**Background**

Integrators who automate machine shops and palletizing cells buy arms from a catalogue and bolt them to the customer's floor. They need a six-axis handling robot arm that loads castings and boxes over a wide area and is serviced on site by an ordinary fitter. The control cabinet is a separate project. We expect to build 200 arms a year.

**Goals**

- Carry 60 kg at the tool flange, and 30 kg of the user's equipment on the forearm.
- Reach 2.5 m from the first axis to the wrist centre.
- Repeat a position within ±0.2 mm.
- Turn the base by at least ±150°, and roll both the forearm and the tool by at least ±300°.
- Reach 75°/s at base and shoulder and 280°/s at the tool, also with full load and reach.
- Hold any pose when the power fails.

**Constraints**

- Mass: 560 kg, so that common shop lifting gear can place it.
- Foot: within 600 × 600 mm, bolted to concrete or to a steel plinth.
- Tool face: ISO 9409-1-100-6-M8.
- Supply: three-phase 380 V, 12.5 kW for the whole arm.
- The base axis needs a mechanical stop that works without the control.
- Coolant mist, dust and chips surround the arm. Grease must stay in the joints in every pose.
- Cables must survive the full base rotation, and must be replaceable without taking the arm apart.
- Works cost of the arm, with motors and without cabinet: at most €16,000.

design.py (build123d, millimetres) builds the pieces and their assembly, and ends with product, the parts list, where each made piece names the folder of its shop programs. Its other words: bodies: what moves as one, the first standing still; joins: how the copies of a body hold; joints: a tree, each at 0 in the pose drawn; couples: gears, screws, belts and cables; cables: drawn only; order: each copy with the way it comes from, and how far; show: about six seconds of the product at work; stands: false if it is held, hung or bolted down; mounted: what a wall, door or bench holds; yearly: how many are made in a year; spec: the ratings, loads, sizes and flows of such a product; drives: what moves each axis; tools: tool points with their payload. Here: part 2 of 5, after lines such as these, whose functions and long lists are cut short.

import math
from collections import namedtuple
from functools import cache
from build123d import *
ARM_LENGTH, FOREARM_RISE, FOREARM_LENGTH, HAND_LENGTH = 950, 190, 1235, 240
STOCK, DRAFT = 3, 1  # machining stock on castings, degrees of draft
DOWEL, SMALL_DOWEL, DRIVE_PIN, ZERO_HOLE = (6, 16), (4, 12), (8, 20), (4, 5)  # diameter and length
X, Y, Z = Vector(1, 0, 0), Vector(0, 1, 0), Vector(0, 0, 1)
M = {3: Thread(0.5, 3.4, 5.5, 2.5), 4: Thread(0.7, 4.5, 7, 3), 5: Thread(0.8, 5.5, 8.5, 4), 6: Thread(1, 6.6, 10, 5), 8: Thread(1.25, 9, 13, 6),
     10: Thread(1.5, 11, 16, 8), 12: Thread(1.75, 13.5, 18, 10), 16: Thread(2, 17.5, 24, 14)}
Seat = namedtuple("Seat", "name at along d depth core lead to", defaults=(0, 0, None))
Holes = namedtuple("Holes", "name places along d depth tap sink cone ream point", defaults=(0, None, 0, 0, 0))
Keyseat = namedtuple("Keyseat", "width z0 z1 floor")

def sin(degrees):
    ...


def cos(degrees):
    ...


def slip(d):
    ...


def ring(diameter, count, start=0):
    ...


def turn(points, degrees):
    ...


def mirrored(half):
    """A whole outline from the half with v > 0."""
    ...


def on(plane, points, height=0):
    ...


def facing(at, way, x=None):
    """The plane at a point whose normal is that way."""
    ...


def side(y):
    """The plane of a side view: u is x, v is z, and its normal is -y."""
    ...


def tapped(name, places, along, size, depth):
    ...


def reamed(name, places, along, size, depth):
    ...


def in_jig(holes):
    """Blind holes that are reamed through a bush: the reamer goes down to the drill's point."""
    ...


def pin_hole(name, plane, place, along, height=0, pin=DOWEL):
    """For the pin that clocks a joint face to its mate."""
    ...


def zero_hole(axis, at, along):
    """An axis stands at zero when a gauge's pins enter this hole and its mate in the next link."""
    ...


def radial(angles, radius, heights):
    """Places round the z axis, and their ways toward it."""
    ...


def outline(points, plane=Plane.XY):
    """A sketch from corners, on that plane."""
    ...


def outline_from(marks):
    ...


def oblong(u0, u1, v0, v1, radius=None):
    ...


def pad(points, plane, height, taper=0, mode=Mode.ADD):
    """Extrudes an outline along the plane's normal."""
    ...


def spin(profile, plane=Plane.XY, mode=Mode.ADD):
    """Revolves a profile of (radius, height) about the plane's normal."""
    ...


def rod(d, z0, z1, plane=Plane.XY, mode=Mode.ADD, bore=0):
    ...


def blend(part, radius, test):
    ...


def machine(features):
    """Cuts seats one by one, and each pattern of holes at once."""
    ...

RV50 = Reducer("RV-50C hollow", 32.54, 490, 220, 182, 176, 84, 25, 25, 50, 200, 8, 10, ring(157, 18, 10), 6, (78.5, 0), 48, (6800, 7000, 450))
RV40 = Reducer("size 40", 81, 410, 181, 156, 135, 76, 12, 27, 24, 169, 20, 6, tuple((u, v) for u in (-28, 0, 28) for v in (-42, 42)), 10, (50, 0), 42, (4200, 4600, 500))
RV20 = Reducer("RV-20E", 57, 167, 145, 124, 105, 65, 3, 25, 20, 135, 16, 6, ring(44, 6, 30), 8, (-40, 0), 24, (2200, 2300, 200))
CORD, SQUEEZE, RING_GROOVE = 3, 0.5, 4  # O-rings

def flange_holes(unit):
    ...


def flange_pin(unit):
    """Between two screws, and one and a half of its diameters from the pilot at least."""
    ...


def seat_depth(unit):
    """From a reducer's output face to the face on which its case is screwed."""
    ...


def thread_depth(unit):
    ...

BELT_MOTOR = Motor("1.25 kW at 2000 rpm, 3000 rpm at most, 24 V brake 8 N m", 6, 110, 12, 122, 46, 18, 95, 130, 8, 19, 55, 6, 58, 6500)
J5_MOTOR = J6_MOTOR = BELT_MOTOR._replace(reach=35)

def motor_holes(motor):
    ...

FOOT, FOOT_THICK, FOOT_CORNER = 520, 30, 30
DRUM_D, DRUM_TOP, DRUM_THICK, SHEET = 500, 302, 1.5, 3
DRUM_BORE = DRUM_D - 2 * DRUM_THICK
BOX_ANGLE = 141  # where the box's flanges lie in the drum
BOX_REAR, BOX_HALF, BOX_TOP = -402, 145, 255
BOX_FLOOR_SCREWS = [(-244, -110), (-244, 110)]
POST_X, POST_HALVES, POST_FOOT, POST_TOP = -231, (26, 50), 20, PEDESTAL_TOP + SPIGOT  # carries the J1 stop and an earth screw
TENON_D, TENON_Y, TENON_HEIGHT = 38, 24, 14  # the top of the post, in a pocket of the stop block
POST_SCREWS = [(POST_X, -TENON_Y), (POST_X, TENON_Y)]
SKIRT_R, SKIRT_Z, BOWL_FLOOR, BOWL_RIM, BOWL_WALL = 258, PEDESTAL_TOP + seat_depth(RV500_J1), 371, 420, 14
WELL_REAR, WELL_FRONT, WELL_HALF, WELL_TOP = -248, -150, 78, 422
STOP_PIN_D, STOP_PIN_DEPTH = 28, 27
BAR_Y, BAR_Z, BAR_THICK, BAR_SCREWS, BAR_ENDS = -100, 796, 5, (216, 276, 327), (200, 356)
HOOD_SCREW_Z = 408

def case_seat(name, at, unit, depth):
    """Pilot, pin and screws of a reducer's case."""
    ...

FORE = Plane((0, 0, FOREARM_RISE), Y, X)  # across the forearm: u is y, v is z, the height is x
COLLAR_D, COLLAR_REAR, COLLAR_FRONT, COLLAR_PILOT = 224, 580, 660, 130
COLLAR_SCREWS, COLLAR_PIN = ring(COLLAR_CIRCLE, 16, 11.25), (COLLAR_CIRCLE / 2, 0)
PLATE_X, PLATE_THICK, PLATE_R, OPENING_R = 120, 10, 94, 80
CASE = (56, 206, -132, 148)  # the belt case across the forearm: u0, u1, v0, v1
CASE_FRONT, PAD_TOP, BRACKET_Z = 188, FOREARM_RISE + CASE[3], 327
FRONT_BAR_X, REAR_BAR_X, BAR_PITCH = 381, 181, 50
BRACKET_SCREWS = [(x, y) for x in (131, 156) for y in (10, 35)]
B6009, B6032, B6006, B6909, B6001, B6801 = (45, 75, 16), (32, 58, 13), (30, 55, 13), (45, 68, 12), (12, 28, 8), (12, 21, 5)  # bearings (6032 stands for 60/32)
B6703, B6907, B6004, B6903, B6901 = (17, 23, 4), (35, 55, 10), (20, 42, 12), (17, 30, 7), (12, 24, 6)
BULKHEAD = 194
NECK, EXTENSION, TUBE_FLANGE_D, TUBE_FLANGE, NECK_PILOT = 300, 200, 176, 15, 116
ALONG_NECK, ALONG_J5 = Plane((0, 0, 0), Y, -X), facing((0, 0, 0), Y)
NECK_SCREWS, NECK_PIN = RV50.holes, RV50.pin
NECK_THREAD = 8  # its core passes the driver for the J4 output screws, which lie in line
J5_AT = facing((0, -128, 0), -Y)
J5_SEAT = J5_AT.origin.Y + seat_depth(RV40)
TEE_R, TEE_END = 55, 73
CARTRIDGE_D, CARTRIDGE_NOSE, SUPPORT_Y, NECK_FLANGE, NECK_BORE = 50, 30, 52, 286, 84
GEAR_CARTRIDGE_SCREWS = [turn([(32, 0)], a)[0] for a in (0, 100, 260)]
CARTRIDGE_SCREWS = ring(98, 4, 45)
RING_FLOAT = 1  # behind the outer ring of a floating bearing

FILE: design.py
WRIST_REAR = [Seat("flange face", (-NECK - STOCK, 0, 0), X, TUBE_FLANGE_D + 6, STOCK, NECK_BORE - 8),
              Seat("extension pilot", (-NECK, 0, 0), X, NECK_PILOT, NECK - NECK_FLANGE, NECK_BORE - 8, 1),
              Seat("cartridge pilot", (-NECK_FLANGE, 0, 0), X, NECK_BORE, 32, NECK_BORE - 8, 1),
              tapped("cartridge screws", on(ALONG_NECK, CARTRIDGE_SCREWS, NECK_FLANGE), X, 5, 13),
              Holes("flange screws", on(ALONG_NECK, NECK_SCREWS, NECK), X, M[NECK_THREAD].clear, TUBE_FLANGE), pin_hole("flange pin", ALONG_NECK, NECK_PIN, X, NECK)]
WRIST_BARREL = [Seat("J5 reducer face", (0, J5_SEAT - STOCK, 0), Y, RV40.outside + 8, STOCK, RV40.pilot - 8), *case_seat("J5", J5_AT, RV40, 14)]
WRIST_TEE = [Seat("end face", (0, TEE_END + STOCK, 0), -Y, 2 * TEE_R + 8, STOCK, 58), Seat("seat of the support bearing and seal", (0, TEE_END, 0), -Y, B6909[1], TEE_END - SUPPORT_Y + RING_FLOAT, 58, 1)]
WRIST_JIG = [Holes("grease hole at the gears", [(0, 14, -TEE_R)], Z, 10, 14, 14), Holes("grease hole at the reducer", [(0, -45, -RV40.outside / 2)], Z, 10, 24, 24)]
WRIST_ZERO = [zero_hole("J5", (0, -64, -RV40.outside / 2), Z)]


@cache
def wrist_form():
    with BuildPart() as form:
        spin([(0, J5_SEAT - STOCK), (RV40.outside / 2, J5_SEAT - STOCK), (RV40.outside / 2, -39, 8), (TEE_R, -17, 12), (TEE_R, TEE_END + STOCK), (0, TEE_END + STOCK)], ALONG_J5)
        spin([(0, 0), (43, 0), (66, NECK - TUBE_FLANGE, 5), (TUBE_FLANGE_D / 2, NECK - TUBE_FLANGE, 2), (TUBE_FLANGE_D / 2, NECK + STOCK), (0, NECK + STOCK)], ALONG_NECK)
        blend(form, 6, lambda e: e.geom_type == GeomType.BSPLINE)
    return form.part


@cache
def wrist_room():
    pilot, floor = RV40.pilot / 2 - STOCK, J5_AT.origin.Y + RV40.length + 3
    with BuildPart() as room:
        spin([(0, -120), (pilot, -120), (pilot, floor), (46, -30, 10), (46, SUPPORT_Y - 6, 8), (30, SUPPORT_Y - 6), (30, 110), (0, 110)], ALONG_J5)
        # The neck's wall grows from 11 to 13 toward its flange, and so freezes toward the riser there
        spin([(0, 0), (36.5, 0), (37, 60), (49.5, NECK_FLANGE - 46, 8), (NECK_BORE / 2 - STOCK, NECK_FLANGE - 30), (NECK_BORE / 2 - STOCK, NECK_FLANGE + STOCK), (NECK_PILOT / 2 - STOCK, NECK_FLANGE + STOCK),
              (NECK_PILOT / 2 - STOCK, NECK + 50), (0, NECK + 50)], ALONG_NECK)
        pad(oblong(-68, 0, -21, 21, 8), side(-30), 20)  # leaves a blunt edge where the two bores meet
    return room.part


def make_wrist_body():
    with BuildPart() as wrist:
        add(wrist_form())
        add(wrist_room(), mode=Mode.SUBTRACT)
        machine(WRIST_REAR + WRIST_BARREL + WRIST_TEE + WRIST_JIG + WRIST_ZERO)
    return wrist.part


# ---- Swing housing and side plate: the wrist centre at their origin, J6 along x
GEAR_MODULE, GEAR_TEETH, IDLER_TEETH, GEAR_WIDTH, GEAR_Y = 2, 24, 25, 12, 96
IDLER_X = GEAR_MODULE * (GEAR_TEETH + IDLER_TEETH) / 2
TRANSFER_X = 2 * IDLER_X
CHEEK_IN, CHEEK_FLOOR, CHEEK_OUT, CHEEK_R = TEE_END + 3, 94, 112, 66
CHEEK_WAIST = 8  # degrees by which its flanks turn in
BLOCK_Y, BLOCK_HALF, BLOCK_FRONT = -100, 68, 161
J6_AT = Plane((HAND_LENGTH - 20, 0, 0), Y, X)
J6_SEAT = J6_AT.origin.X - seat_depth(RV20)
ALONG_J6 = Plane((0, 0, 0), Y, X)
SWING_SEAL, CARTRIDGE_SEAT = (CARTRIDGE_D, 68, 8), CHEEK_FLOOR - 6
GEAR_COVER_SCREWS = mirrored([(-41, 41), (IDLER_X, 55), (TRANSFER_X + 41, 41)])
BLOCK_SCREWS, BLOCK_PINS = [(x, z) for x in (130, 148) for z in (-55, 0, 55)], [(140, -25), (140, 25)]
BLOCK_THREAD, BLOCK_SINK = 8, (15, 9)  # the side plate's foot drives the hand by friction: dry faces, screws of 12.9 at 28 N m
SWING_GEAR_SIDE = [Seat("cover face", (0, CHEEK_OUT + STOCK, 0), -Y, 2 * CHEEK_R + 8, STOCK, 0, 0, (TRANSFER_X, CHEEK_OUT + STOCK, 0)),
                   Seat("gear room", (0, CHEEK_OUT, 0), -Y, 96, CHEEK_OUT - CHEEK_FLOOR, 0, 0, (TRANSFER_X, CHEEK_OUT, 0)),
                   *(Seat("room for a cartridge's flange", (x, CHEEK_FLOOR, 0), -Y, 78, CHEEK_FLOOR - CARTRIDGE_SEAT, 38) for x in (0, TRANSFER_X)),
                   Seat("cross cartridge pilot", (0, CARTRIDGE_SEAT, 0), -Y, CARTRIDGE_D, CARTRIDGE_SEAT - CHEEK_IN, 38, 0.5),
                   Seat("transfer cartridge pilot", (TRANSFER_X, CARTRIDGE_SEAT, 0), -Y, CARTRIDGE_D, 26, 38, 0.5), Seat("room for the transfer cartridge", (TRANSFER_X, CARTRIDGE_SEAT - 26, 0), -Y, 46, 52, 38),
                   Holes("idler stud", [(IDLER_X, CHEEK_FLOOR, 0)], -Y, 10, CHEEK_FLOOR - CHEEK_IN, ream=CHEEK_FLOOR - CHEEK_IN),
                   Holes("cross cartridge screws", on(side(CARTRIDGE_SEAT), turn(GEAR_CARTRIDGE_SCREWS, 180)), -Y, 5, CARTRIDGE_SEAT - CHEEK_IN, CARTRIDGE_SEAT - CHEEK_IN),
                   tapped("transfer cartridge screws", on(side(CARTRIDGE_SEAT), [(TRANSFER_X + u, v) for u, v in GEAR_CARTRIDGE_SCREWS]), -Y, 5, 12),
                   tapped("cover screws", on(side(CHEEK_OUT), GEAR_COVER_SCREWS), -Y, 4, 10)]
SWING_FRONT = [Seat("J6 reducer face", (J6_SEAT + STOCK, 0, 0), -X, RV20.outside + 9, STOCK, RV20.pilot - 8), *case_seat("J6", J6_AT, RV20, 13)]
SWING_BLOCK = [Seat("side plate seat", (139, BLOCK_Y - STOCK, -60), Y, 64, STOCK, 0, 0, (139, BLOCK_Y - STOCK, 60)),
               tapped("side plate screws", on(side(BLOCK_Y), BLOCK_SCREWS), Y, BLOCK_THREAD, 20), reamed("side plate dowels", on(side(BLOCK_Y), BLOCK_PINS), Y, 6, 9)]
SWING_JIG = [Holes("grease holes", [(126, y, -BLOCK_HALF) for y in (-11, 11)], Z, 10, 48, 14)]
NOSE_R = 74
SWING_ZERO = [zero_hole("J6", (J6_SEAT - 6, -NOSE_R, 0), Y)]
SIDE_IN, SIDE_OUT, SIDE_FOOT, SIDE_R = -118, -158, -122, 74.5  # the radius fits the vise
SIDE_INNER = [Seat("hub face", (0, SIDE_IN + STOCK, 0), -Y, 190, STOCK), Seat("J5 output pilot", (0, SIDE_IN, 0), -Y, RV40.output, SIDE_IN - J5_AT.origin.Y, 0, 1),
              Seat("foot", (139, BLOCK_Y + STOCK, -60), -Y, 64, STOCK, 0, 0, (139, BLOCK_Y + STOCK, 60)), reamed("dowels", on(side(BLOCK_Y), BLOCK_PINS), -Y, 6, 10),
              pin_hole("J5 output pin", J5_AT, RV40.pin, -Y)]
SIDE_ZERO = [zero_hole("J5", (0, -140, -SIDE_R), Z)]
SIDE_OUTER = [Holes("output screws", on(side(SIDE_OUT), RV40.holes), Y, M[10].clear, J5_AT.origin.Y - SIDE_OUT, sink=(18, 11)),
              Holes("foot screws", on(side(SIDE_FOOT), BLOCK_SCREWS), Y, M[BLOCK_THREAD].clear, BLOCK_Y - SIDE_FOOT, sink=BLOCK_SINK)]


def cheek_outline(y):
    """Two round ends and a waist."""
    shift, high = CHEEK_R * sin(CHEEK_WAIST), CHEEK_R * cos(CHEEK_WAIST)
    waist = high - (IDLER_X - shift) / sin(CHEEK_WAIST) * (1 - cos(CHEEK_WAIST))
    a, b, c, d = (shift, high), (shift, -high), (TRANSFER_X - shift, high), (TRANSFER_X - shift, -high)
    arcs = [(a, (-CHEEK_R, 0), b), (b, (IDLER_X, -waist), d), (d, (TRANSFER_X + CHEEK_R, 0), c), (c, (IDLER_X, waist), a)]
    return side(y) * Face(Wire([Edge.make_three_point_arc(*arc) for arc in arcs]))


@cache
def swing_form():
    with BuildPart() as form:
        pad(mirrored([(61.5, 0, 29), (115, BLOCK_HALF, 8), (BLOCK_FRONT, BLOCK_HALF, 4)]), side(CHEEK_IN + 5), CHEEK_IN + 5 - BLOCK_Y + STOCK)
        pad([(40, 18), (115, -52, 20), (115, -120), (40, -120)], Plane.XY.offset(-100), 200, mode=Mode.SUBTRACT)
        spin([(0, 120), (62, 120), (NOSE_R, 150, 30), (NOSE_R, J6_SEAT + STOCK), (0, J6_SEAT + STOCK)], ALONG_J6)
        extrude(cheek_outline(CHEEK_OUT + STOCK), CHEEK_OUT + STOCK - CHEEK_IN, dir=-Y)
        blend(form, 3, lambda e: e.geom_type == GeomType.CIRCLE and abs(e.center().Y - CHEEK_IN) < 0.01 and e.center().X < 0)
    return form.part


@cache
def swing_room():
    pilot, floor, bore = RV20.pilot / 2 - STOCK, J6_AT.origin.X - RV20.length - 3, 20
    with BuildPart() as room:
        spin([(0, TRANSFER_X - 10), (16, TRANSFER_X - 10), (25, TRANSFER_X + 14), (28, 132), (pilot, floor), (pilot, 215), (0, 215)], ALONG_J6)
        spin([(0, -4), (16, -4), (bore, 8), (bore, 130), (0, 130)], facing((TRANSFER_X, 0, 0), Y))
        rod(CARTRIDGE_D - 2 * STOCK, CHEEK_IN - 14, 130, ALONG_J5)
        pad(oblong(-45, TRANSFER_X + 45, -45, 45, 45), side(CHEEK_FLOOR + STOCK), -50)
    return room.part


def make_swing_housing():
    with BuildPart() as swing:
        add(swing_form())
        add(swing_room(), mode=Mode.SUBTRACT)
        machine(SWING_GEAR_SIDE + SWING_FRONT + SWING_BLOCK + SWING_JIG + SWING_ZERO)
    return swing.part


@cache
def side_plate_form():
    with BuildPart() as form:
        for height in (50, -20):
            pad(mirrored([(-SIDE_R, SIDE_R, SIDE_R), (8, SIDE_R), (45, BLOCK_HALF + 1, 100), (BLOCK_FRONT, BLOCK_HALF, 4)]), side(SIDE_IN + STOCK), height, DRAFT)
        pad([(-90, SIDE_IN + STOCK), (100, SIDE_IN + STOCK, 4), (115, BLOCK_Y + STOCK), (170, BLOCK_Y + STOCK), (170, SIDE_FOOT), (116, SIDE_FOOT, 14), (84, SIDE_OUT, 40), (-90, SIDE_OUT)], Plane.XY.offset(-100), 200, mode=Mode.INTERSECT)
        blend(form, 3, lambda e: e.bounding_box().max.Y < SIDE_FOOT + 0.1 and (abs(e.center().Z) > 30 or e.center().X < 0))
    return form.part


def make_side_plate():
    with BuildPart() as plate:
        add(side_plate_form())
        machine(SIDE_INNER + SIDE_OUTER + SIDE_ZERO)
    return plate.part


# ---- Turned pieces, along z. outside, inside: (diameter, up to z) from "start" on; grooves: (diameter, from z, to z)
Turning = namedtuple("Turning", "start outside inside grooves recesses features", defaults=((), (), (), ()))
EDGE, TIGHT = 0.5, 0.01  # chamfer on every edge; what a k6 seat has over its size


def contour(start, steps, way):
    """Steps as (radius, z), their edges broken; way is 1 outside and -1 in a bore."""
    points, z = [], start
    for k, (d, end) in enumerate(steps):
        for at, other, along in ((z, steps[k - 1][0] if k else None, 1), (end, steps[k + 1][0] if k + 1 < len(steps) else None, -1)):
            rise = 2 * EDGE if other is None else way * (d - other) / 2
            size = min(EDGE, rise / 2) if rise > 0 and d else 0
            points += [(d / 2 - way * size, at), (d / 2, at + along * size)][::along] if size else [(d / 2, at)]
        z = end
    return points


def turned(piece):
    """Revolves a turned piece, cuts its grooves, and adds its holes and keyseats."""
    end = piece.outside[-1][1]
    spin(contour(piece.start, piece.outside, 1) + contour(piece.start, piece.inside or [(0, end)], -1)[::-1])
    for d, z0, z1, *radius in piece.grooves:
        spin([(d / 2, z0, *radius), (d, z0), (d, z1), (d / 2, z1, *radius)], mode=Mode.SUBTRACT)
    for d, z0, z1 in piece.recesses:
        rod(d, z0, z1, mode=Mode.SUBTRACT)
    machine(piece.features)


def keyway(key, z0, z1, plane=Plane.XY):
    pad(oblong(0, key.top, -key.width / 2, key.width / 2), plane.offset(z0), z1 - z0, mode=Mode.SUBTRACT)


# Parallel keys, DIN 6885: floor is the keyseat's distance from the axis, top the keyway's
Key = namedtuple("Key", "width height length floor top")
KEY_35, KEY_22, KEY_19 = Key(10, 8, 50, 12.5, 20.8), Key(6, 6, 40, 7.5, 13.8), Key(6, 6, 20, 6, 12.3)
KEY_45, KEY_30, KEY_MITRE, KEY_12 = Key(8, 5, 25, 19.5, 24.8), Key(5, 5, 25, 13, 18.3), Key(5, 5, 14, 12.5, 17.8), Key(4, 4, 14, 3.5, 7.8)


def keyseat(key, middle):
    return Keyseat(key.width, middle - key.length / 2, middle + key.length / 2, key.floor)


# Circlips, DIN 471 and 472: groove diameter, thickness, and the diameter of the free edge
Clip = namedtuple("Clip", "groove thick edge")
CLIP_12, CLIP_30, CLIP_45 = Clip(11.5, 1, 15.5), Clip(28.6, 1.5, 35), Clip(42.5, 1.75, 51)
CLIP_17, CLIP_35 = Clip(16.2, 1, 21), Clip(33, 1.5, 40)
SNAP_17 = Clip(16.3, 1.2, 19.8)  # a flat snap ring, type SW: it has no lugs, and so passes the middle tube's bore
CLIP_28, BORE_CLIP_30, CLIP_55, CLIP_75 = Clip(29.4, 1.2, 24), Clip(31.4, 1.2, 26), Clip(58, 2, 49), Clip(78, 2.5, 67)


def groove(clip, face, way):
    """The groove of a circlip that bears at that z and lies toward way."""
    return (clip.groove, *sorted((face, face + way * (clip.thick + 0.1))))


# Involute splines, centred on their flanks and greased. tips: across the shaft; bore and floor: across the socket's teeth and gaps
Spline = namedtuple("Spline", "teeth length tips bore floor")
SPLINE_MODULE, SPLINE_ANGLE, SPLINE_PLAY, SPLINE_RELIEF, CHIP_ROOM = 1, 25, 0.04, 12, 6
J5_SPLINE, J6_SPLINE = (Spline(teeth, length, *(SPLINE_MODULE * (teeth + more) for more in (2, -1, 2.3))) for teeth, length in ((29, 24), (14, 18)))


def spline_relief(spline, end):
    """The groove in which the hob runs out, behind the teeth at a shaft's end."""
    return (SPLINE_MODULE * (spline.teeth - 2.6), end - spline.length - SPLINE_RELIEF, end - spline.length)


def chip_room(spline, mouth):
    """The recess behind a socket's teeth."""
    return (spline.floor + 0.3, mouth - spline.length - CHIP_ROOM, mouth - spline.length)


# ---- Forearm
J4_AT = FORE.offset(COLLAR_FRONT + seat_depth(RV50))
EXTENSION_X, EXTENSION_BORE, TUBE_BEARING = COLLAR_FRONT + seat_depth(RV50), 118, 608
BELT_PITCH, BELT_WIDTH, SMALL_TEETH, WHEEL_TEETH, PULLEY_WIDTH = 8, 20, 23, 60, 24  # HTD 8M
TOOTH_GROOVE, TOOTH_DEPTH, TOOTH_TIP = 5.4, 3.6, 0.9  # groove H8M of ISO 13050: width, depth, and the radius on which it runs into the rim
J4_BELT_X, J5_BELT_X = 152, 150  # where the pulleys' teeth begin; the J4 belt lies ahead of that, the J5 belt behind
BELT_GUIDE = (30.1, 64, 1.5)  # the J5 pulley's second flange: bore, outside, thickness
J4_MOTOR_AT, J5_MOTOR_AT = (Plane(FORE.from_local_coords((134, v, PLATE_X - PLATE_THICK)), Y, X) for v in (77.5, -62.8))  # for belts of 656 and 480
BELL_LENGTH, BELL_PILOT = 80, 70
J6_MOTOR_AT = Plane(FORE.offset(PLATE_X - PLATE_THICK - BELL_LENGTH).origin, Z, X)
WHEEL_HUB, MIDDLE_BEARING, COUPLING_X, COUPLING_END, CENTRE_GEAR_END = 164, 95, 42, 88, 672
SLEEVE_END, PINION_END, MITRE_BACK, SLEEVE_BEARINGS, PINION_BEARINGS = 190, 200, 50, (50, 97), (34, 123)  # from the wrist centre
TUBE_KEYS, MIDDLE_KEY, SHAFT_KEY, COUPLING_SCREWS = (179, 648), 129, 77, (52, 77)
# The bell's bearing, between a shoulder and a circlip, and the J6 motor hold the two inner shafts endwise; their splines slide in the wrist's sockets.
# The J4 grease room is shut by a seal in the collar and one in the steady ring. A ball bearing in that ring steadies the middle tube, which slides in it. Beside it one
# between snap rings on the inner shaft slides into the tube's honed bore, and comes out with the shaft. Even with pinned ends both whirl above 4,500 rpm; they run at 3,000.
COLLAR_SEAL, STEADY_SEAL, STEADY_O_RING = SWING_SEAL, (40, B6032[1], 8), 72
STEADY_X, STEADY_FLANGE, PASSING = EXTENSION_X + 4, 10, 0.1  # passing: what a shaft is under the bore of a bearing that goes along it
STEADY_PLAY = 0.04  # what the middle tube's f6 seat is under the steady bearing's bore
STEADY_SEAL_X = STEADY_X + CORD - SQUEEZE
STEADY_BEARING = STEADY_SEAL_X + STEADY_SEAL[2]
TUBE_END = STEADY_BEARING - 2


def pulley_d(teeth):
    return round(teeth * BELT_PITCH / math.pi - 1.37, 1)


def set_screw(hub, bore, z):
    depth = (hub - bore) / 2 + 1.5
    return [Holes("set screw", [(0, hub / 2, z)], -Y, 5, depth, depth)]


def zero_hole_round(axis, angle, d, z):
    (at,), (along,) = radial([angle], d / 2, [z])
    return zero_hole(axis, at, along)


J4_ZERO_ANGLE, J4_DRAIN_ANGLE = 260, 280  # both underneath

COLLAR = Turning(COLLAR_REAR - 7, [(slip(COLLAR_PILOT), COLLAR_REAR), (COLLAR_D, COLLAR_FRONT)], [(116, 596), (58, TUBE_BEARING - COLLAR_SEAL[2]), (COLLAR_SEAL[1], TUBE_BEARING), (B6009[1], 631), (164, 649), (RV50.pilot, COLLAR_FRONT)],
                 recesses=[groove(CLIP_75, TUBE_BEARING + B6009[2], 1)],
                 features=[tapped("housing", on(Plane.XY, COLLAR_SCREWS, COLLAR_REAR), Z, 6, 16), tapped("J4 reducer", on(Plane.XY, flange_holes(RV50), COLLAR_FRONT), -Z, 10, 20),
                           Holes("grease holes", *radial((-45, -135), COLLAR_D / 2, [640]), 10, 32, 32), zero_hole_round("J4", J4_ZERO_ANGLE, COLLAR_D, COLLAR_FRONT - 10),
                           in_jig(pin_hole("housing pin", Plane.XY, COLLAR_PIN, Z, COLLAR_REAR)), in_jig(pin_hole("J4 reducer pin", Plane.XY, flange_pin(RV50), -Z, COLLAR_FRONT))])
EXTENSION_TUBE = Turning(EXTENSION_X, [(TUBE_FLANGE_D, EXTENSION_X + EXTENSION), (slip(NECK_PILOT), EXTENSION_X + EXTENSION + 4)], [(EXTENSION_BORE, STEADY_X + STEADY_FLANGE + 0.1), (114, EXTENSION_X + 100), (109, EXTENSION_X + EXTENSION + 4)],
                         [(136, EXTENSION_X + TUBE_FLANGE, EXTENSION_X + EXTENSION - TUBE_FLANGE - 3, 4)],
                         features=[Holes("reducer", on(Plane.XY, RV50.holes, EXTENSION_X), Z, M[6].clear, TUBE_FLANGE),
                                   Holes("wrist", on(Plane.XY, NECK_SCREWS, EXTENSION_X + EXTENSION), -Z, NECK_THREAD, TUBE_FLANGE + 3, TUBE_FLANGE + 3),
                                   pin_hole("reducer pin", Plane.XY, RV50.pin, Z, EXTENSION_X), pin_hole("wrist pin", Plane.XY, NECK_PIN, -Z, EXTENSION_X + EXTENSION),
                                   zero_hole_round("J4", J4_ZERO_ANGLE, TUBE_FLANGE_D, EXTENSION_X + TUBE_FLANGE / 2)])
STEADY_RING = Turning(STEADY_X, [(slip(EXTENSION_BORE), STEADY_X + STEADY_FLANGE), (70, STEADY_BEARING + B6032[2] + 4)],
                      [(STEADY_O_RING + 2 * CORD, STEADY_SEAL_X), (B6032[1], STEADY_BEARING + B6032[2]), (51, STEADY_BEARING + B6032[2] + 4)])
OUTER_TUBE = Turning(WHEEL_HUB - 5, [(45 + TIGHT, BULKHEAD + B6009[2]), (50, TUBE_BEARING - 14), (49.9, TUBE_BEARING), (45 + TIGHT, CENTRE_GEAR_END + 5), (STEADY_SEAL[0], TUBE_END)], [(36, TUBE_END)],
                     [groove(CLIP_45, WHEEL_HUB, -1), groove(CLIP_45, CENTRE_GEAR_END, 1)], features=[keyseat(KEY_45, z) for z in TUBE_KEYS])
MIDDLE_END, INNER_END = FOREARM_LENGTH - SLEEVE_END + J5_SPLINE.length, FOREARM_LENGTH - PINION_END + J6_SPLINE.length
SHAFT_BEARING = STEADY_BEARING + B6032[2]
MIDDLE_TUBE = Turning(COUPLING_END + 3, [(30 + TIGHT, J5_BELT_X + BELT_GUIDE[2]), (B6032[0], STEADY_BEARING - 3), (B6032[0] - STEADY_PLAY, SHAFT_BEARING + 3),
                                         (B6032[0] - PASSING, MIDDLE_END - J5_SPLINE.length - SPLINE_RELIEF), (J5_SPLINE.tips, MIDDLE_END)],
                      [(B6703[1], MIDDLE_END)], [groove(CLIP_30, MIDDLE_BEARING, -1), spline_relief(J5_SPLINE, MIDDLE_END)], features=[keyseat(KEY_30, MIDDLE_KEY)])
INNER_SHAFT = Turning(66, [(B6703[0] + TIGHT, SHAFT_BEARING + 8), (B6703[0] - PASSING, INNER_END - J6_SPLINE.length - SPLINE_RELIEF), (J6_SPLINE.tips, INNER_END)],
                      grooves=[spline_relief(J6_SPLINE, INNER_END), groove(SNAP_17, SHAFT_BEARING, -1), groove(SNAP_17, SHAFT_BEARING + B6703[2], 1)], features=[keyseat(KEY_19, SHAFT_KEY)])
# One keyway is broached through both bores of the coupling, so the inner shaft takes the motor's size of key
COUPLING = Turning(COUPLING_X, [(34, COUPLING_END)], [(J6_MOTOR.shaft, INNER_SHAFT.start - 0.5), (B6703[0], COUPLING_END)],
                   features=set_screw(34, J6_MOTOR.shaft, COUPLING_SCREWS[0]) + set_screw(34, B6703[0], COUPLING_SCREWS[1]))
J4_WHEEL = Turning(J4_BELT_X, [(pulley_d(WHEEL_TEETH), J4_BELT_X + PULLEY_WIDTH), (157, J4_BELT_X + PULLEY_WIDTH + 2), (66, BULKHEAD - 2), (52, BULKHEAD)], [(132, WHEEL_HUB), (45, BULKHEAD)],
                   features=set_screw(66, 45, BULKHEAD - 8))
MOTOR_PULLEY = Turning(0, [(pulley_d(SMALL_TEETH), PULLEY_WIDTH), (64, PULLEY_WIDTH + 2), (40, 35)], [(19, 35)], features=set_screw(40, 19, 30.5))
J5_PULLEY = Turning(0, [(pulley_d(SMALL_TEETH), PULLEY_WIDTH), (64, PULLEY_WIDTH + 2), (44, 38.5), (36, 42)], [(30, 42)], features=set_screw(44, 30, 33))  # its nose passes the lugs of the bell's circlip

# ---- Inside the wrist; z is the distance from the point where a pair of mitre gears' axes meet
Mitre = namedtuple("Mitre", "module teeth face bore front hub back key")
BIG_MITRE, SMALL_MITRE = Mitre(2.5, 25, 12, 30, 34, (46, 38), MITRE_BACK, KEY_MITRE), Mitre(2, 20, 9, 12, 13, (22, 14.5), PINION_BEARINGS[0], KEY_12)
CROSS_BEARINGS = (SMALL_MITRE.back, 84)
SHIM = 0.5  # behind each mitre gear; it is chosen from 0.2 to 0.8 to set the backlash
BIG_SHIM, SMALL_SHIM = (30.1, 36, SHIM), (12.1, 14.5, SHIM)
SMALL_KEY_AT, BIG_KEY_AT, MITRE_SCREW_AT = 22, 42, 42
MITRE_SET_SCREW = Holes("set screw", [(0, BIG_MITRE.hub[0] / 2, MITRE_SCREW_AT)], -Y, 5, 10)
SHAFT_END = SMALL_MITRE.front + 0.5  # short of the gear's face, so that the end screw clamps gear, bearings and spacer
END_THREAD = tapped("end screw", [(0, 0, SHAFT_END)], Z, 5, 13)
NECK_O_RING, NECK_RING_AT = round(NECK_BORE - 2 * (CORD - SQUEEZE)), NECK_FLANGE - 10
# Two lip seals shut the J5 grease room toward the forearm: one round the pinion sleeve, and one inside it
SLEEVE_SEAL, PINION_SEAL = (38, 50, 7), (14, 24, 7)
SLEEVE_SEAL_END, PINION_SEAL_END = SLEEVE_BEARINGS[1] + B6006[2] + 2 + SLEEVE_SEAL[2], PINION_BEARINGS[1] + B6801[2] + RING_FLOAT + PINION_SEAL[2]
NECK_CARTRIDGE = Turning(45, [(68, NECK_FLANGE - 30), (slip(NECK_BORE), NECK_FLANGE), (NECK_PILOT - 2, NECK_FLANGE + 9)], [(B6006[1], SLEEVE_BEARINGS[1] + B6006[2]), (SLEEVE_SEAL[1], SLEEVE_SEAL_END), (45, NECK_FLANGE + 9)],
                         grooves=[(NECK_O_RING, NECK_RING_AT - RING_GROOVE / 2, NECK_RING_AT + RING_GROOVE / 2)],
                         recesses=[groove(CLIP_55, SLEEVE_BEARINGS[0], -1)], features=[Holes("screws", on(Plane.XY, CARTRIDGE_SCREWS, NECK_FLANGE + 9), -Z, M[5].clear, 9)])
PINION_SLEEVE = Turning(BIG_MITRE.front, [(30 + TIGHT, SLEEVE_BEARINGS[1] + B6006[2]), (SLEEVE_SEAL[0], SLEEVE_SEAL_END + 4), (36, SLEEVE_END)],
                        [(B6801[1], PINION_BEARINGS[0] + B6801[2] + 0.1), (18, PINION_BEARINGS[1]), (B6801[1], PINION_SEAL_END - PINION_SEAL[2]), (PINION_SEAL[1], PINION_SEAL_END + 1), (J5_SPLINE.bore, SLEEVE_END)],
                        recesses=[chip_room(J5_SPLINE, SLEEVE_END)], features=[keyseat(KEY_MITRE, BIG_KEY_AT)])
SLEEVE_SPACER = Turning(SLEEVE_BEARINGS[0] + B6006[2], [(37, SLEEVE_BEARINGS[1])], [(30.2, SLEEVE_BEARINGS[1])])
PINION_SHAFT = Turning(SHAFT_END, [(12 + TIGHT, PINION_BEARINGS[1] + B6801[2]), (PINION_SEAL[0], PINION_SEAL_END + 5), (20, PINION_END)], [(0, PINION_END - J6_SPLINE.length - CHIP_ROOM - 1), (J6_SPLINE.bore, PINION_END)],
                       recesses=[chip_room(J6_SPLINE, PINION_END)], features=[END_THREAD, keyseat(KEY_12, SMALL_KEY_AT)])
# The input shaft of a wrist reducer runs in two bearings in the output's bore: the near one is held by circlips and takes the mitre gear's thrust, the far one floats
Input = namedtuple("Input", "mitre face near far near_at far_at clip bore_clip")
INPUTS = {unit: Input(mitre, face, near, far, face - unit.length + 5, face - thread_depth(unit) - 4 - RING_FLOAT - far[2], *clips)
          for unit, mitre, face, near, far, *clips in ((RV40, BIG_MITRE, -J5_AT.origin.Y, B6907, B6004, CLIP_35, CLIP_55), (RV20, SMALL_MITRE, J6_AT.origin.X - TRANSFER_X, B6903, B6901, CLIP_17, BORE_CLIP_30))}
GEAR_SHAFT = Turning(SHAFT_END, [(12 + TIGHT, CROSS_BEARINGS[1] + B6001[2]), (16, GEAR_Y), (GEAR_MODULE * (GEAR_TEETH + 2), GEAR_Y + GEAR_WIDTH)], features=[END_THREAD, keyseat(KEY_12, SMALL_KEY_AT)])
GEAR_SPACER = Turning(CROSS_BEARINGS[0] + B6001[2], [(16, CROSS_BEARINGS[1])], [(12.2, CROSS_BEARINGS[1])])
GEAR_CARTRIDGE = Turning(CARTRIDGE_NOSE, [(B6909[0] + TIGHT, SUPPORT_Y + B6909[2]), (slip(CARTRIDGE_D), CARTRIDGE_SEAT), (76, CHEEK_FLOOR)], [(B6001[1], CROSS_BEARINGS[1] + B6001[2] + 0.1), (23, CHEEK_FLOOR)],
                         recesses=[groove(CLIP_28, CROSS_BEARINGS[0], -1)], features=[Holes("screws", on(Plane.XY, GEAR_CARTRIDGE_SCREWS, CHEEK_FLOOR), -Z, M[5].clear, CHEEK_FLOOR - CARTRIDGE_SEAT)])
IDLER_BEARING = GEAR_Y + 1
IDLER = Turning(GEAR_Y, [(GEAR_MODULE * (IDLER_TEETH + 2), GEAR_Y + GEAR_WIDTH)], [(23, IDLER_BEARING), (B6001[1] - TIGHT, GEAR_Y + GEAR_WIDTH)], recesses=[groove(CLIP_28, IDLER_BEARING + B6001[2], 1)])
IDLER_STUD = Turning(CHEEK_IN + 0.5, [(10.03, CHEEK_FLOOR), (16, IDLER_BEARING), (12 + TIGHT, CHEEK_OUT - 0.4)], grooves=[groove(CLIP_12, IDLER_BEARING + B6001[2], 1)])  # the cover keeps it in
BACKLASH = 0.12

# Tool flange: ISO 9409-1-100-6-M8; z is the distance from the wrist centre
FLANGE_SEAT, FLANGE_RECESS = J6_AT.origin.X, HAND_LENGTH - 6
TOOL_FLANGE = Turning(FLANGE_SEAT - 2.5, [(119, HAND_LENGTH - 3), (125, HAND_LENGTH)], [(RV20.output, FLANGE_SEAT), (0, FLANGE_RECESS), (63, HAND_LENGTH)], [(113, FLANGE_SEAT, HAND_LENGTH - 3)],
                      features=[Holes("reducer", on(Plane.XY, RV20.holes, FLANGE_RECESS), -Z, M[8].clear, FLANGE_RECESS - FLANGE_SEAT, sink=(14, 8)),
                                tapped("tool", on(Plane.XY, ring(100, 6, 30), HAND_LENGTH), -Z, 8, 12), reamed("tool pin", [(50, 0, HAND_LENGTH)], -Z, 8, 10),
                                Holes("way to the J6 drain", [(0, 0, FLANGE_RECESS)], -Z, 10, FLANGE_RECESS - FLANGE_SEAT),
                                reamed("drive pin", [(*RV20.pin, FLANGE_SEAT)], Z, DRIVE_PIN[0], DRIVE_PIN[1] / 2 + 1),  # bears the brake's 456 N m at 230 MPa
                                zero_hole_round("J6", 180, 113, FLANGE_SEAT + 8)])
BUFFER_D, BUFFER_Z = 40, 269

# The solid pin takes J1's peak torque at 240 MPa. Struck at full speed and reach, with 1,100 J, it bends some 18 mm at 62 kN, which block and post bear, and is renewed.
STOP_PIN = Turning(BUFFER_Z - 3, [(32, BUFFER_Z), (STOP_PIN_D + 0.04, SKIRT_Z + STOP_PIN_DEPTH)], features=[tapped("puller thread", [(0, 0, BUFFER_Z - 3)], Z, 8, 12)])


def turned_piece(piece):
    with BuildPart() as part:
        turned(piece)
    return part.part


def make_collar():
    return turned_piece(COLLAR)


def make_extension():
    return turned_piece(EXTENSION_TUBE)


def make_steady_ring():
    return turned_piece(STEADY_RING)


def make_outer_tube():
    return turned_piece(OUTER_TUBE)


def make_neck_cartridge():
    return turned_piece(NECK_CARTRIDGE)


def make_sleeve_spacer():
    return turned_piece(SLEEVE_SPACER)


def make_gear_spacer():
    return turned_piece(GEAR_SPACER)


def make_gear_cartridge():
    return turned_piece(GEAR_CARTRIDGE)


def make_idler_stud():
    return turned_piece(IDLER_STUD)


def make_tool_flange():
    return turned_piece(TOOL_FLANGE)


def make_stop_pin():
    return turned_piece(STOP_PIN)


def make_coupling():
    with BuildPart() as coupling:
        turned(COUPLING)
        keyway(KEY_19, COUPLING_X, COUPLING_END)
    return coupling.part


def pulley_groove(teeth, inset=0):
    """The groove at +x, from rim to rim, as three arcs (start, middle, end, radius); with an inset, the line that keeps so far from its wall."""
    rim, floor, tip = pulley_d(teeth) / 2, TOOTH_GROOVE / 2, TOOTH_TIP
    centre, out = Vector(rim - TOOTH_DEPTH + floor, 0), rim - tip
    x = (centre.X ** 2 + out ** 2 - (floor + tip) ** 2) / (2 * centre.X)
    tips = []
    for hand in (1, -1):
        at = Vector(x, hand * math.sqrt(out ** 2 - x ** 2))
        outward, inward = at.normalized(), (centre - at).normalized()
        tips.append([at + way_ * (tip + inset) for way_ in (outward, (outward + inward).normalized(), inward)[::hand]])
    return [(*tips[0], tip + inset), (tips[0][-1], centre - X * (floor - inset), tips[1][0], floor - inset), (*tips[1], tip + inset)]


def pulley(blank, teeth, key):
    arcs, clear = [arc[:3] for arc in pulley_groove(teeth)], Vector(pulley_d(teeth) / 2 + TOOTH_DEPTH, 0)
    with BuildPart() as wheel:
        turned(blank)
        keyway(key, blank.start, blank.outside[-1][1])
        with BuildSketch(Plane.XY.offset(blank.start)):
            with PolarLocations(0, teeth):
                add(outline_from([*arcs, (clear, None, clear)]))
        extrude(amount=PULLEY_WIDTH, mode=Mode.SUBTRACT)
    return wheel.part


def make_j4_wheel():
    return pulley(J4_WHEEL, WHEEL_TEETH, KEY_45)


def make_motor_pulley():
    return pulley(MOTOR_PULLEY, SMALL_TEETH, KEY_19)


def make_j5_pulley():
    return pulley(J5_PULLEY, SMALL_TEETH, KEY_30)


def gap_angle(module, teeth, backlash, pressure, r):
    """Degrees from the middle of an involute tooth gap to its flank, at that radius."""
    pitch, involute = module * teeth / 2, lambda a: math.degrees(math.tan(a) - a)
    return 90 / teeth + math.degrees(backlash / 2 / pitch) - involute(math.radians(pressure)) + involute(math.acos(min(1, pitch * cos(pressure) / r)))


def flank(module, teeth, backlash, pressure=20):
    """One side of an involute tooth gap, from root to beyond the tip: (radius, degrees from the gap's middle)."""
    pitch = module * teeth / 2
    base, root = pitch * cos(pressure), pitch - 1.25 * module
    radii = [max(base, root) + (pitch + 1.15 * module - max(base, root)) * (k / 5) ** 1.4 for k in range(6)]
    return [(r, gap_angle(module, teeth, backlash, pressure, r)) for r in [root] * (root < base) + radii]


def toothed(blank, module, teeth, backlash, pressure, z, width):
    gap = [(r * cos(a), r * sin(a)) for r, a in flank(module, teeth, backlash, pressure)] + [(module * (teeth / 2 + 2), 0)]
    with BuildPart() as gear:
        turned(blank)
        with BuildSketch(Plane.XY.offset(z)):
            with PolarLocations(0, teeth, 180 / teeth):
                add(outline(mirrored(gap)[::-1]))
        extrude(amount=width, mode=Mode.SUBTRACT)
    return gear.part


def make_gear_shaft():
    return toothed(GEAR_SHAFT, GEAR_MODULE, GEAR_TEETH, BACKLASH, 20, GEAR_Y, GEAR_WIDTH)


def make_idler():
    return toothed(IDLER, GEAR_MODULE, IDLER_TEETH, BACKLASH, 20, GEAR_Y, GEAR_WIDTH)


def make_middle_tube():
    return toothed(MIDDLE_TUBE, SPLINE_MODULE, J5_SPLINE.teeth, SPLINE_PLAY, SPLINE_ANGLE, MIDDLE_END - J5_SPLINE.length, J5_SPLINE.length)


def make_inner_shaft():
    return toothed(INNER_SHAFT, SPLINE_MODULE, J6_SPLINE.teeth, SPLINE_PLAY, SPLINE_ANGLE, INNER_END - J6_SPLINE.length, J6_SPLINE.length)


def socket_outline(spline):
    """The gaps of a splined socket; one lies at +x."""
    low, high, pitch = spline.bore / 2 - 0.1, spline.floor / 2, 360 / spline.teeth
    side_ = [(r, pitch / 2 - gap_angle(SPLINE_MODULE, spline.teeth, 0, SPLINE_ANGLE, r)) for k in range(4) for r in [low + (high - low) * k / 3]]
    gap = [(r * cos(a), -r * sin(a)) for r, a in side_]
    return [p for k in range(spline.teeth) for p in turn(mirrored(gap), k * pitch)]


def splined_socket(blank, spline):
    with BuildPart() as socket:
        turned(blank)
        pad(socket_outline(spline), Plane.XY.offset(blank.outside[-1][1]), -spline.length, mode=Mode.SUBTRACT)
    return socket.part


def make_pinion_sleeve():
    return splined_socket(PINION_SLEEVE, J5_SPLINE)


def make_pinion_shaft():
    return splined_socket(PINION_SHAFT, J6_SPLINE)


# ---- Milled pieces
BELL_X = J6_MOTOR_AT.origin.X
BELL_FRONT, BELL_SPIGOT = BELL_X + BELL_LENGTH, 4
BELL_OUTLINE, BELL_SCREWS = oblong(-55, 55, -55, 55, 3), [(0, -46), (0, 46)]
BELL_MOTOR_SIDE = [Seat("motor pilot", (0, 0, BELL_X), Z, J6_MOTOR.pilot, 6, 0, 0.5), Seat("room for the coupling", (0, 0, BELL_X + 6), Z, 70, 50)]
BELL_PLATE_SIDE = [Seat("bearing seat", (0, 0, BELL_FRONT + BELL_SPIGOT), -Z, B6006[1], BELL_FRONT + BELL_SPIGOT - MIDDLE_BEARING, 0, 1), Seat("way through", (0, 0, MIDDLE_BEARING), -Z, 48, 10),
                   Holes("screws", on(Plane.XY, motor_holes(J6_MOTOR), BELL_FRONT), -Z, M[8].clear, BELL_LENGTH), tapped("plate screws", on(Plane.XY, BELL_SCREWS, BELL_FRONT), -Z, 5, 13)]
BELL_GROOVE = groove(CLIP_55, MIDDLE_BEARING + B6006[2], 1)
# The stop block stands through the roof of the box
STOP_REAR, STOP_FRONT, STOP_HALF, STOP_TOP, STOP_FOOT_TOP = -303, -275, 27, 290, 240
STOP_BLOCK, STOP_FOOT_Z = oblong(STOP_REAR, STOP_FRONT, -STOP_HALF, STOP_HALF, 4), POST_TOP - TENON_HEIGHT + 1
STOP_FOOT = mirrored([(STOP_REAR, STOP_HALF, 4), (STOP_FRONT, STOP_HALF + 14), (POST_X - 20, 55, 20), (POST_X + 31, 55, 20)])
STOP_POCKET = Seat("pocket for the post", (*POST_SCREWS[0], STOP_FOOT_Z), Z, TENON_D, POST_TOP - STOP_FOOT_Z, 0, 0, (*POST_SCREWS[1], STOP_FOOT_Z))
STOP_HOLES = [Holes("post screws", on(Plane.XY, POST_SCREWS, STOP_FOOT_TOP), -Z, M[16].clear, STOP_FOOT_TOP - POST_TOP),
              tapped("threads for the J1 zero gauge", [(STOP_REAR, y, STOP_TOP - 12) for y in (-18, 18)], X, 4, 10)]


def make_j6_bell():
    with BuildPart() as bell:
        pad(BELL_OUTLINE, Plane.XY.offset(BELL_X), BELL_LENGTH)
        rod(slip(BELL_PILOT), BELL_FRONT, BELL_FRONT + BELL_SPIGOT)
        machine(BELL_MOTOR_SIDE + BELL_PLATE_SIDE)
        rod(*BELL_GROOVE, mode=Mode.SUBTRACT)
    return bell.part


def make_stop_block():
    with BuildPart() as block:
        pad(STOP_FOOT, Plane.XY.offset(STOP_FOOT_Z), STOP_FOOT_TOP - STOP_FOOT_Z)
        pad(STOP_BLOCK, Plane.XY.offset(STOP_FOOT_TOP), STOP_TOP - STOP_FOOT_TOP)
        machine([STOP_POCKET, *STOP_HOLES])
    return block.part


# ---- Sheet pieces. A panel has an outline, cut holes (u, v, d), bends and windows; a bend starts on the line a to b, and its panel lies to the left.
Panel = namedtuple("Panel", "outline holes bends windows", defaults=((), (), ()))
Bend = namedtuple("Bend", "a b angle panel")
Sheet = namedtuple("Sheet", "plane thick panel features", defaults=((),))


def fold(panel, plane, thick):
    """A panel with its flanges, each bent on an inside radius of one thickness."""
    pad(panel.outline, plane, thick)
    for u, v, d in panel.holes:
        rod(d, 0, thick, plane.shift_origin(plane.from_local_coords((u, v, 0))), Mode.SUBTRACT)
    for window in panel.windows:
        pad(window, plane, thick, mode=Mode.SUBTRACT)
    for bend in panel.bends:
        a, b = on(plane, [bend.a, bend.b])
        along = (b - a).normalized()
        hinge = Axis(a + plane.z_dir * (2 * thick if bend.angle > 0 else -thick), along if bend.angle > 0 else -along)
        revolve(outline(oblong(0, (b - a).length, 0, thick), Plane(a, along, along.cross(plane.z_dir))), hinge, abs(bend.angle))
        start, normal = Vector(Vertex(a).rotate(hinge, abs(bend.angle))), plane.z_dir.rotate(Axis((0, 0, 0), hinge.direction), abs(bend.angle))
        fold(bend.panel, Plane(start, along, normal), thick)


def sheet_piece(sheet):
    with BuildPart() as part:
        fold(sheet.panel, sheet.plane, sheet.thick)
        machine(sheet.features)
    return part.part


def strip(length, width, holes=()):
    return Panel(oblong(0, length, 0, width), holes)


BOX_SCREW_Z, FACE_SCREWS = (107, 177, 241), [(y, z) for y in (-131, 131) for z in (48, 144, 240)]
BOX_FLANGE_R = DRUM_BORE / 2 - 0.3
BOX_BEND = 2 * SHEET  # what a square bend takes of each side, measured outside
BOX_FRONT = (BOX_HALF * sin(BOX_ANGLE) - BOX_FLANGE_R) / -cos(BOX_ANGLE) - SHEET * math.tan(math.radians(BOX_ANGLE - 90) / 2)
BOARD_AT, BOARD, BOARD_LIFT = Plane((-348, 0, FOOT_THICK + SHEET), Y, Z), (120, 80, 1.6), 12
STANDOFF = (3, 5.5, BOARD_LIFT)  # thread, across flats and length
BOARD_CORNER, BOARD_OUTLETS = 2, [(u, -28) for u in range(-35, 36, 14)]
BOARD_CELLS = [(-26, 24), (-26, 2)]  # plus pins of the two holders
HOLDER_HOLES = [(u + du, v + dv) for u, v in BOARD_CELLS for du, dv in ((2.75, 6), (49.2, -6))]
BOARD_HOLES = [(u * (BOARD[0] / 2 - 5), v * (BOARD[1] / 2 - 5)) for u in (-1, 1) for v in (-1, 1)]


def box_wall(hand):
    """One side of the connector box, with the flange for the face plate and the flange that lies in the drum."""
    low, long, high = 174, BOX_FRONT - BOX_REAR - BOX_BEND, BOX_TOP - SHEET - FOOT_THICK - BOX_BEND
    flip = lambda u, v: (u if hand > 0 else low - u, v)
    edges = [((0, 4), (0, high), 90, strip(high - 4, 17)), ((long, high), (long, 14), 90 - BOX_ANGLE, strip(high - 14, 22))]
    return Panel([flip(*p) for p in [(0, 0), (low, 0), (low, 14), (long, 14), (long, high), (0, high)]], (), [Bend(*(flip(*a), flip(*b))[::hand], angle, panel) for a, b, angle, panel in edges])


BOX_INNER, BOX_START = BOX_HALF - BOX_BEND, BOX_REAR + BOX_BEND
BOX_BODY = Sheet(Plane.XY.offset(FOOT_THICK), SHEET,
                 Panel(mirrored([(BOX_REAR, BOX_INNER - 3), (BOX_START, BOX_INNER - 3), (BOX_START, BOX_INNER), (BOX_START + 174, BOX_INNER), (BOX_START + 174, 120), (-258.5, 52)]),
                       [(x, y, 8) for x, y in BOX_FLOOR_SCREWS],
                       [Bend((BOX_START, BOX_INNER), (BOX_START + 174, BOX_INNER), 90, box_wall(1)), Bend((BOX_START + 174, -BOX_INNER), (BOX_START, -BOX_INNER), 90, box_wall(-1))]),
                 [Holes("drum", *radial((BOX_ANGLE, -BOX_ANGLE), BOX_FLANGE_R, BOX_SCREW_Z), 7, SHEET), Holes("face plate", [(BOX_REAR, y, z) for y, z in FACE_SCREWS], X, 6, SHEET),
                  Holes("standoffs", on(BOARD_AT, BOARD_HOLES), -Z, M[3].clear, SHEET)])
BOX_ROOF = Sheet(Plane.XY.offset(BOX_TOP - SHEET), SHEET, Panel(oblong(BOX_REAR, -205, -BOX_HALF, BOX_HALF), [(0, 0, DRUM_D - 2 * SHEET)],
                                                               windows=[oblong(STOP_REAR - 1.5, STOP_FRONT + 1.5, -STOP_HALF - 1.5, STOP_HALF + 1.5, 4)]))
FACE_AT = Plane((BOX_REAR, 0, 0), -Y, -X)
Connector = namedtuple("Connector", "square pitch hole barrel length cable")
BIG_CONNECTOR, SMALL_CONNECTOR = Connector(62, 50, 48, 52, 128, 21), Connector(36, 27, 22, 26, 72, 12)
FEEDBACK_CONNECTOR = BIG_CONNECTOR._replace(hole=42)  # a smaller shell, so that the power and encoder cables can't be swapped
BIG_PLACES, SMALL_PLACE, AIR_PLACE, EARTH_PLACE = [(-60, 131), (60, 131)], (60, 199), (4, 205), (-58, 201)
CONNECTOR_SCREWS = [(u + du * c.pitch / 2, v + dv * c.pitch / 2) for c, (u, v) in ((BIG_CONNECTOR, BIG_PLACES[0]), (BIG_CONNECTOR, BIG_PLACES[1]), (SMALL_CONNECTOR, SMALL_PLACE)) for du in (-1, 1) for dv in (-1, 1)]
UNION_THREAD, GLAND_THREAD = 14, 40
PIN_PRESS = 0.025  # what an s6 shank has over its size
LOCK_WASHER, MOTOR_WASHER = (6.4, 11, 1), (6.4, 14, 3)  # bore, outside, thickness
WELD_NUTS = {5: (5, 10, 4), 4: (4, 9, 3.5), 6: (6, 11, 5)}  # DIN 929: thread, across flats, height
UNION, GLAND = (UNION_THREAD, 17, 20, 7), (GLAND_THREAD, 44, 44, 33)  # thread, body, height and bore
FACE_PLATE = Sheet(FACE_AT, SHEET, Panel(oblong(-BOX_HALF, BOX_HALF, FOOT_THICK, BOX_TOP, 2), [(*BIG_PLACES[0], BIG_CONNECTOR.hole + 1), (*BIG_PLACES[1], FEEDBACK_CONNECTOR.hole + 1), (*SMALL_PLACE, SMALL_CONNECTOR.hole + 1),
                                                                                            (*AIR_PLACE, UNION_THREAD + 0.5), *((*p, 5) for p in FACE_SCREWS)]),
                   [Holes("connectors", on(FACE_AT, CONNECTOR_SCREWS, SHEET), X, 3, SHEET, SHEET), Holes("earth", on(FACE_AT, [EARTH_PLACE], SHEET), X, 6, SHEET, SHEET)])
HOOD_TOP, HOOD_THICK, HOOD_GLAND = 442, 3, (-208, -42)
HOOD_X, HOOD_Y, HOOD_DROP = (WELL_REAR + HOOD_THICK, WELL_FRONT - HOOD_THICK), WELL_HALF - 2 * HOOD_THICK, HOOD_TOP - 2 * HOOD_THICK
HOOD_SIDE, HOOD_HALF = strip(HOOD_X[1] - HOOD_X[0] - 6, HOOD_DROP - WELL_TOP), HOOD_Y - 3
CABLE_HOOD = Sheet(Plane((0, 0, HOOD_TOP), X, -Z), HOOD_THICK,
                   Panel(oblong(*HOOD_X, -HOOD_Y, HOOD_Y), [(HOOD_GLAND[0], -HOOD_GLAND[1], GLAND_THREAD + 0.5)],
                         [Bend((HOOD_X[0] + 3, HOOD_Y), (HOOD_X[1] - 3, HOOD_Y), 90, HOOD_SIDE), Bend((HOOD_X[1] - 3, -HOOD_Y), (HOOD_X[0] + 3, -HOOD_Y), 90, HOOD_SIDE),
                          Bend((HOOD_X[0], -HOOD_HALF), (HOOD_X[0], HOOD_HALF), 90, strip(2 * HOOD_HALF, 37, [(HOOD_HALF, HOOD_DROP - HOOD_SCREW_Z, 6)])),
                          Bend((HOOD_X[1], HOOD_HALF), (HOOD_X[1], -HOOD_HALF), 90, Panel([(0, 0), (2 * HOOD_HALF, 0), (2 * HOOD_HALF, 18), (84, 18), (84, 37), (0, 37)]))]))
BRACKET_THICK, BRACKET_REAR, BRACKET_SIDE, BRACKET_GLAND, BRACKET_UNIONS = 4, 25, -2, (56, 292), [(43, 30), (43, 57)]
BRACKET_TOP, BRACKET_DROP = BRACKET_Z + BRACKET_THICK, BRACKET_Z - BRACKET_THICK
CABLE_BRACKET = Sheet(Plane((0, 0, BRACKET_TOP), X, -Z), BRACKET_THICK,
                      Panel([(BRACKET_REAR, -72), (102, -72, 4), (102, -50, 3), (165, -50, 4), (165, -BRACKET_SIDE, 4), (BRACKET_REAR, -BRACKET_SIDE)],
                            [*((x, -y, M[5].clear) for x, y in BRACKET_SCREWS), *((x, -y, UNION_THREAD + 0.5) for x, y in BRACKET_UNIONS)],
                            [Bend((BRACKET_REAR + 3, -BRACKET_SIDE), (84, -BRACKET_SIDE), 90,
                                  Panel([(0, 0), (56, 0), (56, 59, 20), (0, 59, 4)], [(BRACKET_GLAND[0] - BRACKET_REAR - 3, BRACKET_DROP - BRACKET_GLAND[1], GLAND_THREAD + 0.5)])),
                             Bend((BRACKET_REAR, -72), (BRACKET_REAR, -BRACKET_SIDE - 4), 90, strip(68 - BRACKET_SIDE, 33))]))


def bar_holes(places, z):
    return [Holes("screws", on(Plane.XY, places, z + BAR_THICK), -Z, M[6].clear, BAR_THICK, cone=13.5)]


SHOULDER_BAR = Sheet(Plane.XY.offset(BAR_Z), BAR_THICK, Panel(oblong(*BAR_ENDS, BAR_Y - 15, BAR_Y + 15, 15)), bar_holes([(x, BAR_Y) for x in BAR_SCREWS], BAR_Z))
FRONT_BAR = Sheet(Plane.XY.offset(PAD_TOP), BAR_THICK, Panel(oblong(FRONT_BAR_X - 13, FRONT_BAR_X + 13, -39, 39, 13)), bar_holes([(FRONT_BAR_X, y * BAR_PITCH / 2) for y in (-1, 1)], PAD_TOP))
REAR_BAR = Sheet(Plane.XY.offset(PAD_TOP), BAR_THICK,
                 Panel([(REAR_BAR_X - 12, -39, 12), (REAR_BAR_X + 12, -39, 12), (REAR_BAR_X + 12, 50, 20), (CASE_FRONT - 2, 70, 20), (CASE_FRONT - 2, CASE[1] - 3, 5), (PLATE_X + 1, CASE[1] - 3, 2), (PLATE_X + 1, CASE[0] + 1, 2), (REAR_BAR_X - 12, CASE[0] + 1, 3)]),
                 bar_holes([(REAR_BAR_X, y * BAR_PITCH / 2) for y in (-1, 1)], PAD_TOP))
PLATE_BACK = PLATE_X - PLATE_THICK
PLATE_MOTORS = [(at.origin.Y, at.origin.Z - FOREARM_RISE) for at in (J4_MOTOR_AT, J5_MOTOR_AT)]
# Take-up of the belts: each belt motor slides on the plate, its pilot in a long window and its four screws in slots, with a nut plate in a recess behind them.
# Slid inboard by SLACK, the belt is a tooth too long and goes on freely; outboard, TAKE_UP is left for its stretch. A spring balance draws the motor out,
# the screws clamp it there, and the span's pitch is measured through the middle hand hole
SLACK, TAKE_UP, SLIDE_PLAY, BELT_MOTOR_THREAD = 5, 2, 0.5, 6
NUT_HALF, NUT_CORNER, NUT_BORE, NUT_THICK, NUT_RECESS = BELT_MOTOR.square / 2, 9, 72, 5, 5.3
NUT_PLATE = Sheet(Plane.XY, NUT_THICK, Panel(oblong(-NUT_HALF, NUT_HALF, -NUT_HALF, NUT_HALF, NUT_CORNER), [(0, 0, NUT_BORE)]),
                  [Holes("motor screws", on(Plane.XY, motor_holes(BELT_MOTOR), NUT_THICK), -Z, BELT_MOTOR_THREAD, NUT_THICK, NUT_THICK)])


def sliding_room(u, v, half, corner):
    """What a rounded square at that place needs over the whole take-up."""
    half, corner = half + SLIDE_PLAY / 2, corner + SLIDE_PLAY / 2
    return oblong(u - half - SLACK, u + half + TAKE_UP, v - half, v + half, corner)


MOTOR_WINDOWS = [sliding_room(u, v, BELT_MOTOR.pilot / 2, BELT_MOTOR.pilot / 2) for u, v in PLATE_MOTORS]
NUT_RECESSES = [sliding_room(u, v, NUT_HALF, NUT_CORNER) for u, v in PLATE_MOTORS]
MOTOR_SLOTS = [Seat("take-up slot", (u + du - SLACK, v + dv, PLATE_X - NUT_RECESS), -Z, M[BELT_MOTOR_THREAD].clear, PLATE_THICK - NUT_RECESS, to=(u + du + TAKE_UP, v + dv, PLATE_X - NUT_RECESS))
               for u, v in PLATE_MOTORS for du, dv in motor_holes(BELT_MOTOR)]
